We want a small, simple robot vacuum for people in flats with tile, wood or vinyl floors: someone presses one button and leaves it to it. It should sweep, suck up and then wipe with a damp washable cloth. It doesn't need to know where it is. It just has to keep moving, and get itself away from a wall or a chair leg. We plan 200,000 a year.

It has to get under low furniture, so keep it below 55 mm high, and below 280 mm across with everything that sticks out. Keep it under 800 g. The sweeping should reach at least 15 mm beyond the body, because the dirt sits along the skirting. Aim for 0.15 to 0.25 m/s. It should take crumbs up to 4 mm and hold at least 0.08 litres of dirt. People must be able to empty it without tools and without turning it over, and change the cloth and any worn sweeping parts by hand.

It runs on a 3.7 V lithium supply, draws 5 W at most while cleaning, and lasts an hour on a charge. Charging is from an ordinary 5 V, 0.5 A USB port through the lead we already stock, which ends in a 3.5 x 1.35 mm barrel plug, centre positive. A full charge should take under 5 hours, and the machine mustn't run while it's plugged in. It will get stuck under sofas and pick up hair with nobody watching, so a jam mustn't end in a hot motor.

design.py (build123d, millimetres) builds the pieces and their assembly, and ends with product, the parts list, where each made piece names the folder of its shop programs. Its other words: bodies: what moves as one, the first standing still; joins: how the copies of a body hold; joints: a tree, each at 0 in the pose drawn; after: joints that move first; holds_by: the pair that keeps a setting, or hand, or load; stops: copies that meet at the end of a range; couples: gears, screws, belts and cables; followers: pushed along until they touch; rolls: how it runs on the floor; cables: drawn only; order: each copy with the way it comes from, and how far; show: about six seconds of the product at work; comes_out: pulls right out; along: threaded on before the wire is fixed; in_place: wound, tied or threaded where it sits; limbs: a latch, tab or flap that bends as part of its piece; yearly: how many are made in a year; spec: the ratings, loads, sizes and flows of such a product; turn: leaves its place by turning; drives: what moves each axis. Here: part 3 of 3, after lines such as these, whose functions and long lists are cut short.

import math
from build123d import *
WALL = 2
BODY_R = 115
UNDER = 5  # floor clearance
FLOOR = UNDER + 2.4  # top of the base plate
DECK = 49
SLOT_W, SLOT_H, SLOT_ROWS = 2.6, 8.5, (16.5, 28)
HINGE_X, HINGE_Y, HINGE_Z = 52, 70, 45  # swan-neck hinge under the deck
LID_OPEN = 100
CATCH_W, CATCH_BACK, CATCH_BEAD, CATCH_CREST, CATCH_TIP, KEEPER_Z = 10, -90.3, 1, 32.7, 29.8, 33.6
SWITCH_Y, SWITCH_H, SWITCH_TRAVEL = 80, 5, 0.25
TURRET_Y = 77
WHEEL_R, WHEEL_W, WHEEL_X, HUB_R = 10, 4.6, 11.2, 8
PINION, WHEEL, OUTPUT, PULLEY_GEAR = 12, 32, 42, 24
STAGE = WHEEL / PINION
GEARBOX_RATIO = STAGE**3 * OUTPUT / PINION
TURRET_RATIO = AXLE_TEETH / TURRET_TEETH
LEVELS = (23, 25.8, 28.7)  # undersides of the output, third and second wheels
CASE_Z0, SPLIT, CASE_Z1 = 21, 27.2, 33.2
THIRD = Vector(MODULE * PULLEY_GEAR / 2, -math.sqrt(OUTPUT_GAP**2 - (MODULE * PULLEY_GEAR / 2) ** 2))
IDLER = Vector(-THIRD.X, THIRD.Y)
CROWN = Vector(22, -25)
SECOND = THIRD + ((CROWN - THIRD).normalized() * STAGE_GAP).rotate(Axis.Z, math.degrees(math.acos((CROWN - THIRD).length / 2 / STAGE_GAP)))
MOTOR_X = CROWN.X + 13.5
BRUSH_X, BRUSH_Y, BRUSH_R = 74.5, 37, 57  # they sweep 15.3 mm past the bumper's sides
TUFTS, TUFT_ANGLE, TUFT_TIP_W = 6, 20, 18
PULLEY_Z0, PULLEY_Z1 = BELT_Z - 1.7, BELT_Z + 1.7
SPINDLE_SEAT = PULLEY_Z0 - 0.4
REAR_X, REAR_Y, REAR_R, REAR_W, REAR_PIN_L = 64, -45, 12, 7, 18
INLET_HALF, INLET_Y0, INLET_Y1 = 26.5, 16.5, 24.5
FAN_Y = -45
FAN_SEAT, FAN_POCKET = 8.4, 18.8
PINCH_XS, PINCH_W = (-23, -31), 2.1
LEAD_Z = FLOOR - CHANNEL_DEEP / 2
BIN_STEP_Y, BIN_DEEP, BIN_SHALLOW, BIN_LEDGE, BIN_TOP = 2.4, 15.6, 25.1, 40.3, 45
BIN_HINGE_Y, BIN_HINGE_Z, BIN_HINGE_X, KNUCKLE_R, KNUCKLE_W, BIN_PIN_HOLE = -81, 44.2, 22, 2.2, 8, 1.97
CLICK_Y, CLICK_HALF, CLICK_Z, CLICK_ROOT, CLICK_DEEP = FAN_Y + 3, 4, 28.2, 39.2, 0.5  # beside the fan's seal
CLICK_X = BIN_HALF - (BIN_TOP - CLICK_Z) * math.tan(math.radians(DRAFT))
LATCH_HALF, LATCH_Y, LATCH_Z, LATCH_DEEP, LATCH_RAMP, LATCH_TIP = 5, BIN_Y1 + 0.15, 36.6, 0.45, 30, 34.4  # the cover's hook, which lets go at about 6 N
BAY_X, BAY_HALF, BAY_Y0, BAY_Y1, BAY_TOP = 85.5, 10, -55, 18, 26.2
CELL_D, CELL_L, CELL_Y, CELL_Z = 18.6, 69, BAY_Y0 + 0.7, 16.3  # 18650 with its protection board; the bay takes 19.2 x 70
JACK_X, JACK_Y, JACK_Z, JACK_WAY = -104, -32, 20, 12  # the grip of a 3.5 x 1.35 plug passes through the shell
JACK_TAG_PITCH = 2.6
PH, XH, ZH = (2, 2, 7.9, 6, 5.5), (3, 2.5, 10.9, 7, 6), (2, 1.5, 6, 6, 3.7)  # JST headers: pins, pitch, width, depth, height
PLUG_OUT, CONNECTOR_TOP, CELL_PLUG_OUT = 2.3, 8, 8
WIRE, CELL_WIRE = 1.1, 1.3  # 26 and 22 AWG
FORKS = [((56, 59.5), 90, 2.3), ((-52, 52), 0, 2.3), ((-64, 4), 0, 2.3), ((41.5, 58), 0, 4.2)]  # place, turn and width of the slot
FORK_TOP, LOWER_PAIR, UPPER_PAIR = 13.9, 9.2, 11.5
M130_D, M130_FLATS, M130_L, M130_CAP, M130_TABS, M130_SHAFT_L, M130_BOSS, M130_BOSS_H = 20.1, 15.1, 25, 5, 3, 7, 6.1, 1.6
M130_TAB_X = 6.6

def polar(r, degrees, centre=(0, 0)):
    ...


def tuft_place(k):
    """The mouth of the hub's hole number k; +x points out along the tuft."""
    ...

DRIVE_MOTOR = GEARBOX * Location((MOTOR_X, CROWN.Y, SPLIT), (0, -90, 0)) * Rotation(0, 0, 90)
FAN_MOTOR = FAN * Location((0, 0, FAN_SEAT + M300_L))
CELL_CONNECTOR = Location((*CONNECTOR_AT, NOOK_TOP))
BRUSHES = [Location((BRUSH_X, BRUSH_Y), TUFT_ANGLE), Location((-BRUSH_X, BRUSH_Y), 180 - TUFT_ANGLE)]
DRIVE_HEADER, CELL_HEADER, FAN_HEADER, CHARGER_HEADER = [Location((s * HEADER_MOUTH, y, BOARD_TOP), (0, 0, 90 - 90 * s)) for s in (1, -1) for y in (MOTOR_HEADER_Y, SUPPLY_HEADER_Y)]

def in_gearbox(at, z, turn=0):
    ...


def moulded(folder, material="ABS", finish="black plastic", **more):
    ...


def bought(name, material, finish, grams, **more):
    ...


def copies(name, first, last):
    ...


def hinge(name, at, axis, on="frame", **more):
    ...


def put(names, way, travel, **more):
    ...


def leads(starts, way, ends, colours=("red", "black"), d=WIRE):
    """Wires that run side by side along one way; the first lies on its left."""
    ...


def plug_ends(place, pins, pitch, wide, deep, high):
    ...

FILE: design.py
def connector_ends(z):
    return [(CELL_CONNECTOR * Location((s * XH[1], 0, z))).position for s in (1, 0, -1)]


def gripped(k, z):
    """The straight way through fork number k."""
    at, turn, _ = FORKS[k]
    return [(*polar(along, turn - 90, at), z) for along in (-5, -2, 2, 5)]


def left_run(z):
    """Through both forks on the left, between the brush's dome and the well."""
    return [*gripped(1, z), (-54, 40, z), (-58.5, 28, z), (-62, 17, z), *gripped(2, z)]


UP, DOWN, RIGHT, LEFT = (0, 0, 1), (0, 0, -1), (1, 0, 0), (-1, 0, 0)
ACETAL, WHITE, IVORY = "acetal (POM)", "white plastic", "#efe9d8 plastic"
DRIVE_MOTOR_NAME = "small brushed DC motor 130, 3.7 V, 13000 rpm, knurled shaft"
FAN_MOTOR_NAME = "small brushed DC motor 300, fan winding, 3.7 V 2.8 W, 12000 rpm, knurled shaft, with 100 nF suppression capacitor"
JACK_NAME = "DC barrel socket, panel 3.5 x 1.35, M8, 12 V 1 A"
SWITCH_NAME = "tactile switch 6 x 6 x 5, surface mount, 1.6 N"
PATCH_NAME = "hook-and-loop fastener 24 x 30, self-adhesive hook and sew-on loop"
DRIVE_UNIT = ["Drive motor-1", "Drive motor shaft-1"]
DRIVE_RPM, FAN_RPM = 9000, 8000  # under load
BOX_LIFT, BOX_OPEN = 130, 273.5
CLICKS = [("right click", 1), ("left click", -1)]
HEADERS, PLUGS = ["Header-1", "Supply header-1", "Header-2", "Charger header-1"], ["Plug-1", "Supply plug-1", "Plug-2", "Charger plug-1"]
CELL_COLOURS = ("yellow", "black", "red")  # thermistor, minus, plus

product = {
    "name": "Round robot vacuum cleaner with side brushes and mop",
    "yearly": 200000,
    "pieces": {
        "Base": moulded("base"),
        "Top shell": moulded("top_shell", finish=WHITE),
        "Bumper": moulded("bumper", finish=WHITE),
        "Lid": moulded("lid", finish=WHITE),
        "Button rim": moulded("button_rim", finish="chrome"),
        "Button": moulded("button", "PC", "#7d939c plastic"),
        "Battery door": moulded("battery_door"),
        "Gearbox tray": moulded("gearbox_tray"),
        "Gearbox cover": moulded("gearbox_cover"),
        "Motor pinion": moulded("motor_pinion", ACETAL, WHITE),
        "Crown gear": moulded("crown_gear", "PA6", IVORY),
        "Second gear": moulded("second_gear", ACETAL, WHITE),
        "Third gear": moulded("third_gear", "PA6", IVORY),
        "Output gear": moulded("output_gear", ACETAL, WHITE),
        "Turret gear": moulded("turret_gear", ACETAL, WHITE),
        "Axle gear": moulded("axle_gear", "PA6", IVORY),
        "Driving pulley": moulded("driving_pulley", ACETAL, WHITE),
        "Idling pulley": moulded("idling_pulley", "PA6", IVORY),
        "Brush pulley": moulded("brush_pulley", ACETAL, WHITE),
        "Brush hub": moulded("brush_hub", "PP"),
        "Turret": moulded("turret"),
        "Turret cap": moulded("turret_cap"),
        "Wheel hub": moulded("wheel_hub", ACETAL),
        "Tyre": moulded("tyre", "TPE", "black rubber"),
        "Rear wheel": moulded("rear_wheel", "PP"),
        "Nozzle": moulded("nozzle", finish="grey plastic"),
        "Scraper": moulded("scraper", "TPE", "light grey rubber"),
        "Clamp strip": moulded("clamp_strip"),
        "Impeller": moulded("impeller", "PP", "#dfe3e6 plastic"),
        "Fan cover": moulded("fan_cover"),
        "Dust box": moulded("dust_box", finish="dark grey plastic"),
        "Dust box cover": moulded("dust_box_cover", finish="dark grey plastic"),
        "Filter grid": moulded("filter_grid"),
        "Filter fabric": {"folder": "filter_fabric", "material": "felt", "finish": "light grey felt"},  # a polyester nonwoven
        "Fan seal": {"folder": "fan_seal", "material": "foam", "finish": "black foam"},
        "Mop pad": {"folder": "mop_pad", "material": "fabric", "finish": "#6cc3df fabric"},
        "Turret shaft": {"folder": "turret_shaft", "material": "cold-heading steel C10C", "finish": "nickel"},
        "Pulley shaft": {"folder": "pulley_shaft", "material": "cold-heading steel C10C", "finish": "nickel"},
        "Axle": {"folder": "axle", "material": "cold-heading steel C10C", "finish": "nickel"},
        "Board": {"folder": "board", "material": "FR4", "finish": "green"},
        "Screw": {"bought": "TAPPING 2.2x6.5"},
        "Case screw": {"bought": "TAPPING 2.6x10"},
        "Flange screw": bought("washer-head tapping screw 2.2 x 6.5", "steel", "zinc steel", 0.4, threads=[{"male": True, "d": 2.2, "pitch": -0.99, "from": [0, 0, 0], "to": [0, 0, -6.5]}]),
        "Gear pin": {"bought": "ISO2338 2x12"},
        "Wheel pin": {"bought": "ISO2338 2x18"},
        "Hinge pin": bought("half-length grooved pin ISO 8745, 2 x 16", "steel", "steel", 0.39),
        "Drive motor": bought(DRIVE_MOTOR_NAME, "steel", "zinc steel", 16.6),
        "Drive motor shaft": bought(DRIVE_MOTOR_NAME, "steel", "steel", 0.27),
        "Suppression capacitor": bought("ceramic disc capacitor 100 nF 50 V", "ceramic", "#c8742c plastic", 0.1),
        "Fan motor": bought(FAN_MOTOR_NAME, "steel", "zinc steel", 21.6),
        "Fan motor shaft": bought(FAN_MOTOR_NAME, "steel", "steel", 0.24),
        "Belt": bought("round drive belt 1.2 mm, endless, 180 long", "rubber", "black rubber", 0.25, flexible=True),
        "Tuft": bought("tuft of nylon bristles 0.2 mm, with anchor staple", "nylon bristle", "black plastic", 0.28),  # bought as filament, and cut by the tufting machine
        "Cell": bought("lithium-ion cell 18650, 3.7 V 1.5 Ah, with protection board, thermistor and plug lead", "steel", "#8a5aa8 plastic", 42),
        "Cell connector": bought("JST SM panel socket, 3 pins, keyed, 3 A", "pa6", "red plastic", 0.7),
        "Cell plug": bought("JST SM plug, 3 pins, keyed, 3 A", "pa6", "red plastic", 0.4),
        "Charging socket": bought(JACK_NAME, "pa6, glass-filled", "black plastic", 0.79, threads=[{"male": True, "d": 8, "pitch": 0.75, "from": [0, 0, -12], "to": [0, 0, 0]}]),
        "Socket contacts": bought(JACK_NAME, "brass, nickel-plated", "nickel", 0.18),
        "Socket nut": bought(JACK_NAME, "brass, nickel-plated", "nickel", 0.62, threads=[{"male": False, "d": 8, "pitch": 0.75, "from": [0, 0, -3.9], "to": [0, 0, -2.1]}]),
        "Start switch": bought(SWITCH_NAME, "pa6", "black plastic", 0.25),
        "Switch plunger": bought(SWITCH_NAME, "pom", "grey plastic", 0.034),
        "Header": bought("JST PH header, 2 pins, side entry, surface mount, 2 A", "pa6", IVORY, 0.3),
        "Plug": bought("JST PH plug, 2 pins, keyed, 2 A", "pa6", WHITE, 0.15),
        "Supply header": bought("JST XH header, 3 pins, side entry, surface mount, 3 A", "pa6", IVORY, 0.5),
        "Supply plug": bought("JST XH plug, 3 pins, keyed, 3 A", "pa6", WHITE, 0.35),
        "Charger header": bought("JST ZH header, 2 pins, side entry, surface mount, 1 A", "pa6", IVORY, 0.15),
        "Charger plug": bought("JST ZH plug, 2 pins, keyed, 1 A", "pa6", WHITE, 0.08),
        "Hook patch": bought(PATCH_NAME, "nylon fabric", "white fabric", 0.3),
        "Loop patch": bought(PATCH_NAME, "nylon fabric", "white fabric", 0.25),
    },
    "bodies": {
        "frame": ["Base-1"],
        "lid": ["Lid-1"],
        "button": ["Button-1", "Switch plunger-1"],  # the button only rests on the plunger, whose dome lifts both
        "dust box": ["Dust box-1", "Filter grid-1", "Filter fabric-1", "Hinge pin-1", "Hinge pin-2"],
        "box cover": ["Dust box cover-1"],
        "turret": ["Turret-1", "Turret cap-1", "Screw-8", "Screw-9"],
        "drive wheels": ["Axle-1", "Axle gear-1", "Wheel hub-1", "Wheel hub-2", "Tyre-1", "Tyre-2"],
        "turret shaft": ["Turret shaft-1", "Turret gear-1", "Output gear-1"],
        "third gear": ["Third gear-1", "Pulley shaft-1", "Driving pulley-1"],
        "second gear": ["Second gear-1"],
        "crown gear": ["Crown gear-1"],
        "drive rotor": ["Drive motor shaft-1", "Motor pinion-1"],
        "idler": ["Idling pulley-1"],
        "right brush": ["Brush pulley-1", "Brush hub-1", *copies("Tuft", 1, 6)],
        "left brush": ["Brush pulley-2", "Brush hub-2", *copies("Tuft", 7, 12)],
        "impeller": ["Fan motor shaft-1", "Impeller-1"],
        "right rear wheel": ["Rear wheel-1"],
        "left rear wheel": ["Rear wheel-2"],
    },
    "joins": [
        ["Button rim-1", "Top shell-1", "snap"],
        ["Motor pinion-1", "Drive motor shaft-1", "press"],
        ["Suppression capacitor-1", "Drive motor-1", "solder"],
        ["Third gear-1", "Pulley shaft-1", "press"],
        ["Driving pulley-1", "Pulley shaft-1", "press"],
        ["Output gear-1", "Turret shaft-1", "press"],
        ["Turret gear-1", "Turret shaft-1", "press"],
        ["Axle gear-1", "Axle-1", "press"],
        *[[f"Wheel hub-{k}", "Axle-1", "press"] for k in (1, 2)],
        *[[f"Tyre-{k}", f"Wheel hub-{k}", "press"] for k in (1, 2)],
        *[[f"Wheel pin-{k}", "Base-1", "snap"] for k in (1, 2)],
        *[[f"Brush hub-{k}", f"Brush pulley-{k}", "snap"] for k in (1, 2)],
        *[[f"Tuft-{k + 1}", f"Brush hub-{k // TUFTS + 1}", "press"] for k in range(2 * TUFTS)],  # each is driven in with a wire staple
        ["Fan motor-1", "Base-1", "press"],  # a light fit; its terminals lie in a slot, and the cover shuts it in
        ["Impeller-1", "Fan motor shaft-1", "press"],
        ["Fan seal-1", "Fan cover-1", "glue"],
        *[[f"Hinge pin-{k}", "Dust box-1", "press"] for k in (1, 2)],
        ["Filter fabric-1", "Filter grid-1", "glue"],  # hot-melt on the bars
        ["Filter grid-1", "Dust box-1", "snap"],  # it pulls out by its grip with about 3 N
        ["Start switch-1", "Board-1", "solder"],
        *[[name, "Board-1", "solder"] for name in HEADERS],
        *[[*pair, "press"] for pair in zip([*PLUGS, "Cell plug-1"], [*HEADERS, "Cell connector-1"])],  # a friction lock that unplugs by hand
        ["Cell connector-1", "Base-1", "snap"],
        ["Clamp strip-1", "Base-1", "press"],  # split pins that pull out by hand
        *[[f"Hook patch-{k}", "Base-1", "glue"] for k in (1, 2)],
        *[[f"Loop patch-{k}", "Mop pad-1", "sew"] for k in (1, 2)],
    ],

    "joints": [
        # Bump and go: the turret hangs free on its shaft. While the wheels roll, it turns back on the shaft as fast as that turns, and keeps its heading;
        # when a wall stops them, the shaft carries it round until they find a free way.
        hinge("turret shaft", (0, TURRET_Y, LEVELS[0]), UP),
        hinge("turret", (0, TURRET_Y, CASE_Z0), UP, on="turret shaft"),
        hinge("drive wheels", (0, TURRET_Y, WHEEL_R), LEFT, on="turret"),
        hinge("third gear", in_gearbox(THIRD, LEVELS[1]).position, UP),
        hinge("second gear", in_gearbox(SECOND, LEVELS[2]).position, UP),
        hinge("crown gear", in_gearbox(CROWN, SPLIT).position, UP),
        hinge("drive rotor", DRIVE_MOTOR.position, RIGHT),
        hinge("idler", in_gearbox(IDLER, PULLEY_Z0).position, UP),
        hinge("right brush", (BRUSH_X, BRUSH_Y, SPINDLE_SEAT), UP),
        hinge("left brush", (-BRUSH_X, BRUSH_Y, SPINDLE_SEAT), UP),
        hinge("impeller", FAN_MOTOR.position, UP),
        hinge("right rear wheel", (REAR_X, REAR_Y, REAR_R), LEFT),
        hinge("left rear wheel", (-REAR_X, REAR_Y, REAR_R), LEFT),
        hinge("lid", (0, HINGE_Y, HINGE_Z), LEFT, range=[0, LID_OPEN]),
        {"name": "button", "type": "slide", "on": "frame", "moves": "button", "at": [0, SWITCH_Y, DECK], "axis": list(DOWN), "range": [0, SWITCH_TRAVEL]},
        {"name": "dust box", "type": "slide", "on": "frame", "moves": "dust box", "at": [0, FAN_Y, BIN_SHALLOW], "axis": list(UP), "range": [0, BOX_LIFT], "comes_out": True, "holds_by": "hand",
         "after": {"lid": LID_OPEN}},  # the two clicks hold it in its well, and the hand once it is out
        hinge("box cover", (0, BIN_HINGE_Y, BIN_HINGE_Z), RIGHT, on="dust box", range=[0, BOX_OPEN], after={"lid": LID_OPEN, "dust box": BOX_LIFT}),
    ],
    "limbs": [
        {"name": "lid catch", "of": "Lid-1", "box": [[-CATCH_W / 2 - 0.5, CATCH_BACK - 1.5, CATCH_TIP - 0.5], [CATCH_W / 2 + 0.5, CATCH_BACK + 2, DECK - WALL - 0.3]],
         "at": [0, CATCH_BACK + 0.65, DECK - WALL - 0.3], "axis": list(RIGHT), "range": [0, 6]},
        {"name": "cover catch", "of": "Dust box cover-1", "box": [[-LATCH_HALF - 0.5, LATCH_Y - 0.3, LATCH_TIP - 0.5], [LATCH_HALF + 0.5, LATCH_Y + 2.6, BIN_TOP - 0.3]],
         "at": [0, LATCH_Y + 1.55, BIN_TOP - 0.3], "axis": list(RIGHT), "range": [0, 5]},
        *[{"name": name, "of": "Top shell-1", "box": [[min(xs), CLICK_Y - CLICK_HALF, CLICK_Z - 2.3], [max(xs), CLICK_Y + CLICK_HALF, CLICK_ROOT - 0.3]],
           "at": [s * (CLICK_X + 1.7), CLICK_Y, CLICK_ROOT - 0.3], "axis": [0, -s, 0], "range": [0, 4]}
          for name, s in CLICKS for xs in [(s * (CLICK_X - 1), s * (CLICK_X + 3.5))]],
    ],
    # Detents: a finger pulls the lid or the box's cover open with 5 to 7 N, and two in the dishes pull the box out with about 20 N.
    "followers": [{"joint": "lid catch", "between": ["Lid-1", "Top shell-1"], "toward": -1}, {"joint": "cover catch", "between": ["Dust box cover-1", "Dust box-1"], "toward": -1},
                  *[{"joint": name, "between": ["Top shell-1", "Dust box-1"], "toward": -1} for name, _ in CLICKS]],
    "stops": [
        {"joint": "lid", "at": 0, "between": ["Lid-1", "Top shell-1"]},
        {"joint": "lid", "at": LID_OPEN, "between": ["Lid-1", "Top shell-1"]},
        {"joint": "box cover", "at": 0, "between": ["Dust box cover-1", "Dust box-1"]},
        {"joint": "box cover", "at": BOX_OPEN, "between": ["Dust box cover-1", "Dust box-1"]},
    ],
    "couples": [
        {"follows": "turret", "drive": "drive wheels", "ratio": TURRET_RATIO, "between": ["Turret gear-1", "Axle gear-1"]},
        {"follows": "third gear", "drive": "turret shaft", "ratio": -OUTPUT / PINION, "between": ["Third gear-1", "Output gear-1"]},
        {"follows": "second gear", "drive": "third gear", "ratio": -STAGE, "between": ["Second gear-1", "Third gear-1"]},
        {"follows": "crown gear", "drive": "second gear", "ratio": -STAGE, "between": ["Crown gear-1", "Second gear-1"]},
        {"follows": "drive rotor", "drive": "crown gear", "ratio": STAGE, "between": ["Motor pinion-1", "Crown gear-1"]},
        {"follows": "idler", "drive": "third gear", "ratio": -1, "between": ["Idling pulley-1", "Driving pulley-1"]},
        {"follows": "right brush", "drive": "third gear", "between": ["Brush pulley-1", "Driving pulley-1"], "belt": "Belt-1"},
        {"follows": "left brush", "drive": "idler", "between": ["Brush pulley-2", "Idling pulley-1"], "belt": "Belt-2"},
    ],
    "drives": [
        {"joint": "turret shaft", "by": DRIVE_UNIT, "rated": 0.032, "peak": 0.15, "speed": round(6 * DRIVE_RPM / GEARBOX_RATIO)},
        {"joint": "impeller", "by": ["Fan motor-1", "Fan motor shaft-1"], "rated": 0.0015, "peak": 0.0047, "speed": 6 * FAN_RPM},
    ],
    "rolls": {"along": [0, 1, 0], "wheels": [["drive wheels", "Tyre-1", "Tyre-2"], ["right rear wheel", "Rear wheel-1"], ["left rear wheel", "Rear wheel-2"]], "driven_by": "drive wheels"},
    # Rails: the cell gives 3.7 V, 1.1 A in use and 2.3 A as the motors start one after the other, through its own protection, 3 A plugs, 22 AWG wire and the 3 A fuse F1.
    # The USB lead gives 5 V, 0.45 A to charger U1, through the ZH plug and the resettable fuse F4. The cell's thermistor reaches U1 by the yellow wire, and allows charging from 0 to 45 C.
    # Drive motor (0.5 A): Q1, plug 1. Fan motor (0.6 A): Q2, plug 2. Stalled on a full cell, either takes up to 1.8 A, until the controller misses its back-EMF (R15, R14) and stops it.
    # A resettable fuse for each motor (F2, F3) guards against a short in its leads.
    # While the cell is above 3.7 V, U2 pulses Q1 and Q2 so that the motors get 3.7 V on average; a diode across each motor (D1, D2) carries its current in the pauses.
    # The start switch is an input of controller U2, which starts and stops both motors, and keeps them off while charging; its program is not part of this design
    # There are no other sensors, and no brakes or encoders.
    "cables": [
        *leads(plug_ends(DRIVE_HEADER, *PH), [(41, 73.3, 39.3), (42.8, 72.3, 33), (43.8, 69, 24), (46.3, 62.5, 15), *gripped(0, UPPER_PAIR), (66, 57.5, 14), (69, 54.5, 18.5), (68.3, 52.5, 24)],
               [(MOTOR_X + M130_L + M130_TABS, TURRET_Y + CROWN.Y + s * M130_TAB_X, SPLIT) for s in (1, -1)]),
        *leads(plug_ends(CELL_HEADER, *XH), [(41.2, 85.2, 39.2), (43.3, 83.5, 32), (43, 78, 20), (42, 70, 11.5), *gripped(3, LOWER_PAIR), (44.5, 47.5, 10), (52, 42.5, 13), (60, 34, 17.5), (65, 22, 23), (66.8, 10, 29.5),
                                             (67, 2.5, 35), (67, -3, 35.6), (67, -6.3, 32.6)], connector_ends(CONNECTOR_TOP), CELL_COLOURS, CELL_WIRE),
        # the cell's own lead is long enough to be plugged in before the cell goes into its bay
        *leads(connector_ends(-CELL_PLUG_OUT)[::-1], [(67, -5.3, 9.8), (66.7, -1, 8.4), (66.3, 3.5, 10.5), (66.8, 7.5, 13.8), (69.3, 10.8, 15.8), (72.8, 11.9, CELL_Z)],
               [(BAY_X - CELL_D / 2, CELL_Y + CELL_L - 2.7 + s * CELL_WIRE, CELL_Z) for s in (1, 0, -1)], CELL_COLOURS[::-1], CELL_WIRE),
        *leads(plug_ends(FAN_HEADER, *PH), [(-41, 73.3, 39.3), (-42.8, 72.3, 32), (-44.5, 70, 20), (-49.5, 64, 11), *left_run(LOWER_PAIR), (-60.5, -10, 8.6), (-53, -25, 8.3), (-50.3, -37, 8.3), (-48.8, -42, 8.2),
                                            (-45.5, -44.6, 7.4), *[(x, FAN_Y, LEAD_Z) for x in (-42, -38, *PINCH_XS[::-1], -19.5)]],
               [(-15, FAN_Y + s * 1.6, FAN_SEAT - 0.3) for s in (1, -1)]),
        # the charging plug is centre positive: red goes to the centre pin's tag, black to the sleeve's, and the switch's stays free
        *leads(plug_ends(CHARGER_HEADER, *ZH), [(-41.5, 85, 38.3), (-44.5, 83.5, 31), (-45.5, 78, 20), (-48, 67, 13), *left_run(UPPER_PAIR), (-70, -9, 12), (-76, -17, 14), (-79, -25, 18), (-82.5, -29.4, 20)],
               [(JACK_X + 17, y, JACK_Z) for y in (JACK_Y, JACK_Y + JACK_TAG_PITCH)]),
    ],
    "order": [
        {"put": ["Base-1"]},
        {"group": "motor", "steps": [{"put": DRIVE_UNIT}, put("Motor pinion-1", LEFT, 10), put("Suppression capacitor-1", RIGHT, 6)]},
        {"group": "output", "steps": [{"put": ["Turret shaft-1"]}, put("Output gear-1", UP, 14)]},
        {"group": "third", "steps": [{"put": ["Pulley shaft-1"]}, put("Third gear-1", DOWN, 10)]},
        {"group": "gearbox", "steps": [
            {"put": ["Gearbox tray-1"]},
            put(copies("Gear pin", 1, 2), UP, 12), put("@output", UP, 20), put("@third", UP, 15), put("Crown gear-1", UP, 14), put("Second gear-1", UP, 12), put("@motor", UP, 18),
            put("Gearbox cover-1", UP, 15), put(copies("Screw", 1, 3), UP, 12), put("Driving pulley-1", UP, 8), put("Idling pulley-1", UP, 8), put("Flange screw-1", UP, 10)]},
        put("@gearbox", UP, 40), put(copies("Screw", 4, 7), UP, 16),
        put("Turret-1", DOWN, 22), put("Turret gear-1", DOWN, 16),
        {"group": "right wheel", "steps": [{"put": ["Wheel hub-1"]}, put("Tyre-1", RIGHT, 6)]},
        {"group": "left wheel", "steps": [{"put": ["Wheel hub-2"]}, put("Tyre-2", LEFT, 6)]},
        {"group": "axle", "steps": [{"put": ["Axle-1"]}, put("Axle gear-1", LEFT, 14), put("@right wheel", RIGHT, 8), put("@left wheel", LEFT, 8)]},
        put("@axle", DOWN, 20), put("Turret cap-1", DOWN, 12), put(copies("Screw", 8, 9), DOWN, 14),
        put("Cell connector-1", DOWN, 28), put(copies("Brush pulley", 1, 2), UP, 45), {"put": copies("Belt", 1, 2), "in_place": "wound"},  # the belts are stretched on
        put("Nozzle-1", UP, 20), put("Scraper-1", UP, 20), put("Clamp strip-1", UP, 20),
        put(["Fan motor-1", "Fan motor shaft-1"], UP, 25), put("Impeller-1", UP, 25), put("Fan cover-1", UP, 25), put(copies("Screw", 10, 13), UP, 18), put("Fan seal-1", UP, 12),
        {"group": "right rear", "steps": [{"put": ["Wheel pin-1"]}, put("Rear wheel-1", RIGHT, 14)]},
        {"group": "left rear", "steps": [{"put": ["Wheel pin-2"]}, put("Rear wheel-2", LEFT, 14)]},
        put("@right rear", DOWN, 24), put("@left rear", DOWN, 24),
        {"group": "socket", "steps": [{"put": ["Charging socket-1", "Socket contacts-1", "Socket nut-1"]}]},
        put("@socket", UP, 25),
        {"group": "board", "steps": [{"put": ["Board-1"]}, put(["Start switch-1", "Switch plunger-1"], UP, 6), put(HEADERS, UP, 8)]},
        put("@board", UP, 12), put(copies("Screw", 14, 15), UP, 14), put(PLUGS[:2], RIGHT, 7), put(PLUGS[2:], LEFT, 7),
        {"group": "filter", "steps": [{"put": ["Filter grid-1"]}, put("Filter fabric-1", DOWN, 5)]},
        {"group": "box", "steps": [{"put": ["Dust box-1"]}, put("@filter", UP, 12), put("Dust box cover-1", UP, 12), put("Hinge pin-1", RIGHT, 18), put("Hinge pin-2", LEFT, 18)]},
        # with its lid clicked shut, the top lies upside down in a nest; button and bumper drop into it, and the base is turned over onto it
        {"group": "top", "steps": [
            {"put": ["Top shell-1"]}, put("Button rim-1", UP, 12), put("@box", UP, 40),
            {"put": ["Lid-1"], "turn": {"at": [0, HINGE_Y, HINGE_Z], "axis": list(LEFT), "angle": LID_OPEN - 5}, "path": [[0, -11, 0], [0, 0, 20]]},
            put("Button-1", DOWN, 50), put("Bumper-1", DOWN, 45)]},
        put("@top", UP, 50), put(copies("Case screw", 1, 6), DOWN, 42),
        put("Cell plug-1", DOWN, 20), put("Cell-1", DOWN, 25),
        {"put": ["Battery door-1"], "turn": {"at": [BAY_X, BAY_Y1 - 0.2, FLOOR], "axis": list(RIGHT), "angle": 8}, "path": [[0, -1.35, -0.2], [0, 0, -10]]},
        put("Screw-16", DOWN, 12),
        {"group": "mop", "steps": [{"put": ["Mop pad-1"]}, put(["Loop patch-1", "Hook patch-1"], UP, 5), put(["Loop patch-2", "Hook patch-2"], UP, 5)]},
        put("@mop", DOWN, 10),
        *[{"group": f"brush {n + 1}", "steps": [{"put": [f"Brush hub-{n + 1}"]},
                                                *[put(f"Tuft-{n * TUFTS + k + 1}", (place * tuft_place(k)).x_axis.direction, 8) for k in range(TUFTS)]]} for n, place in enumerate(BRUSHES)],
        put("@brush 1", DOWN, 14), put("@brush 2", DOWN, 14),
    ],
    "show": [
        {"move": {"button": SWITCH_TRAVEL}, "seconds": 0.3},
        {"move": {"button": 0, "impeller": 720}, "seconds": 0.3},
        {"move": {"drive wheels": 1080, "turret shaft": -1080 * TURRET_RATIO, "impeller": 5400}, "seconds": 1.5, "steady": True},
        {"move": {"turret shaft": -1080 * TURRET_RATIO - 360, "impeller": 8280}, "seconds": 0.9, "steady": True},
        {"move": {"drive wheels": 1440, "turret shaft": -1440 * TURRET_RATIO - 360, "impeller": 9720}, "seconds": 0.5, "steady": True},
        {"move": {"lid": LID_OPEN}, "seconds": 1},
        {"move": {"dust box": BOX_LIFT}, "seconds": 0.9},
        {"move": {"box cover": BOX_OPEN}, "seconds": 1},
    ],
    "spec": {"size": [262, 231, 50], "grams": 695, "volts": 3.7, "watts": 5, "run_hours": 1,
             "flows": [{"of": "air", "in": [0, INLET_Y0 + 3.5, UNDER - 1], "out": [0, 1.6 - BODY_R, SLOT_ROWS[0]]}]},
}
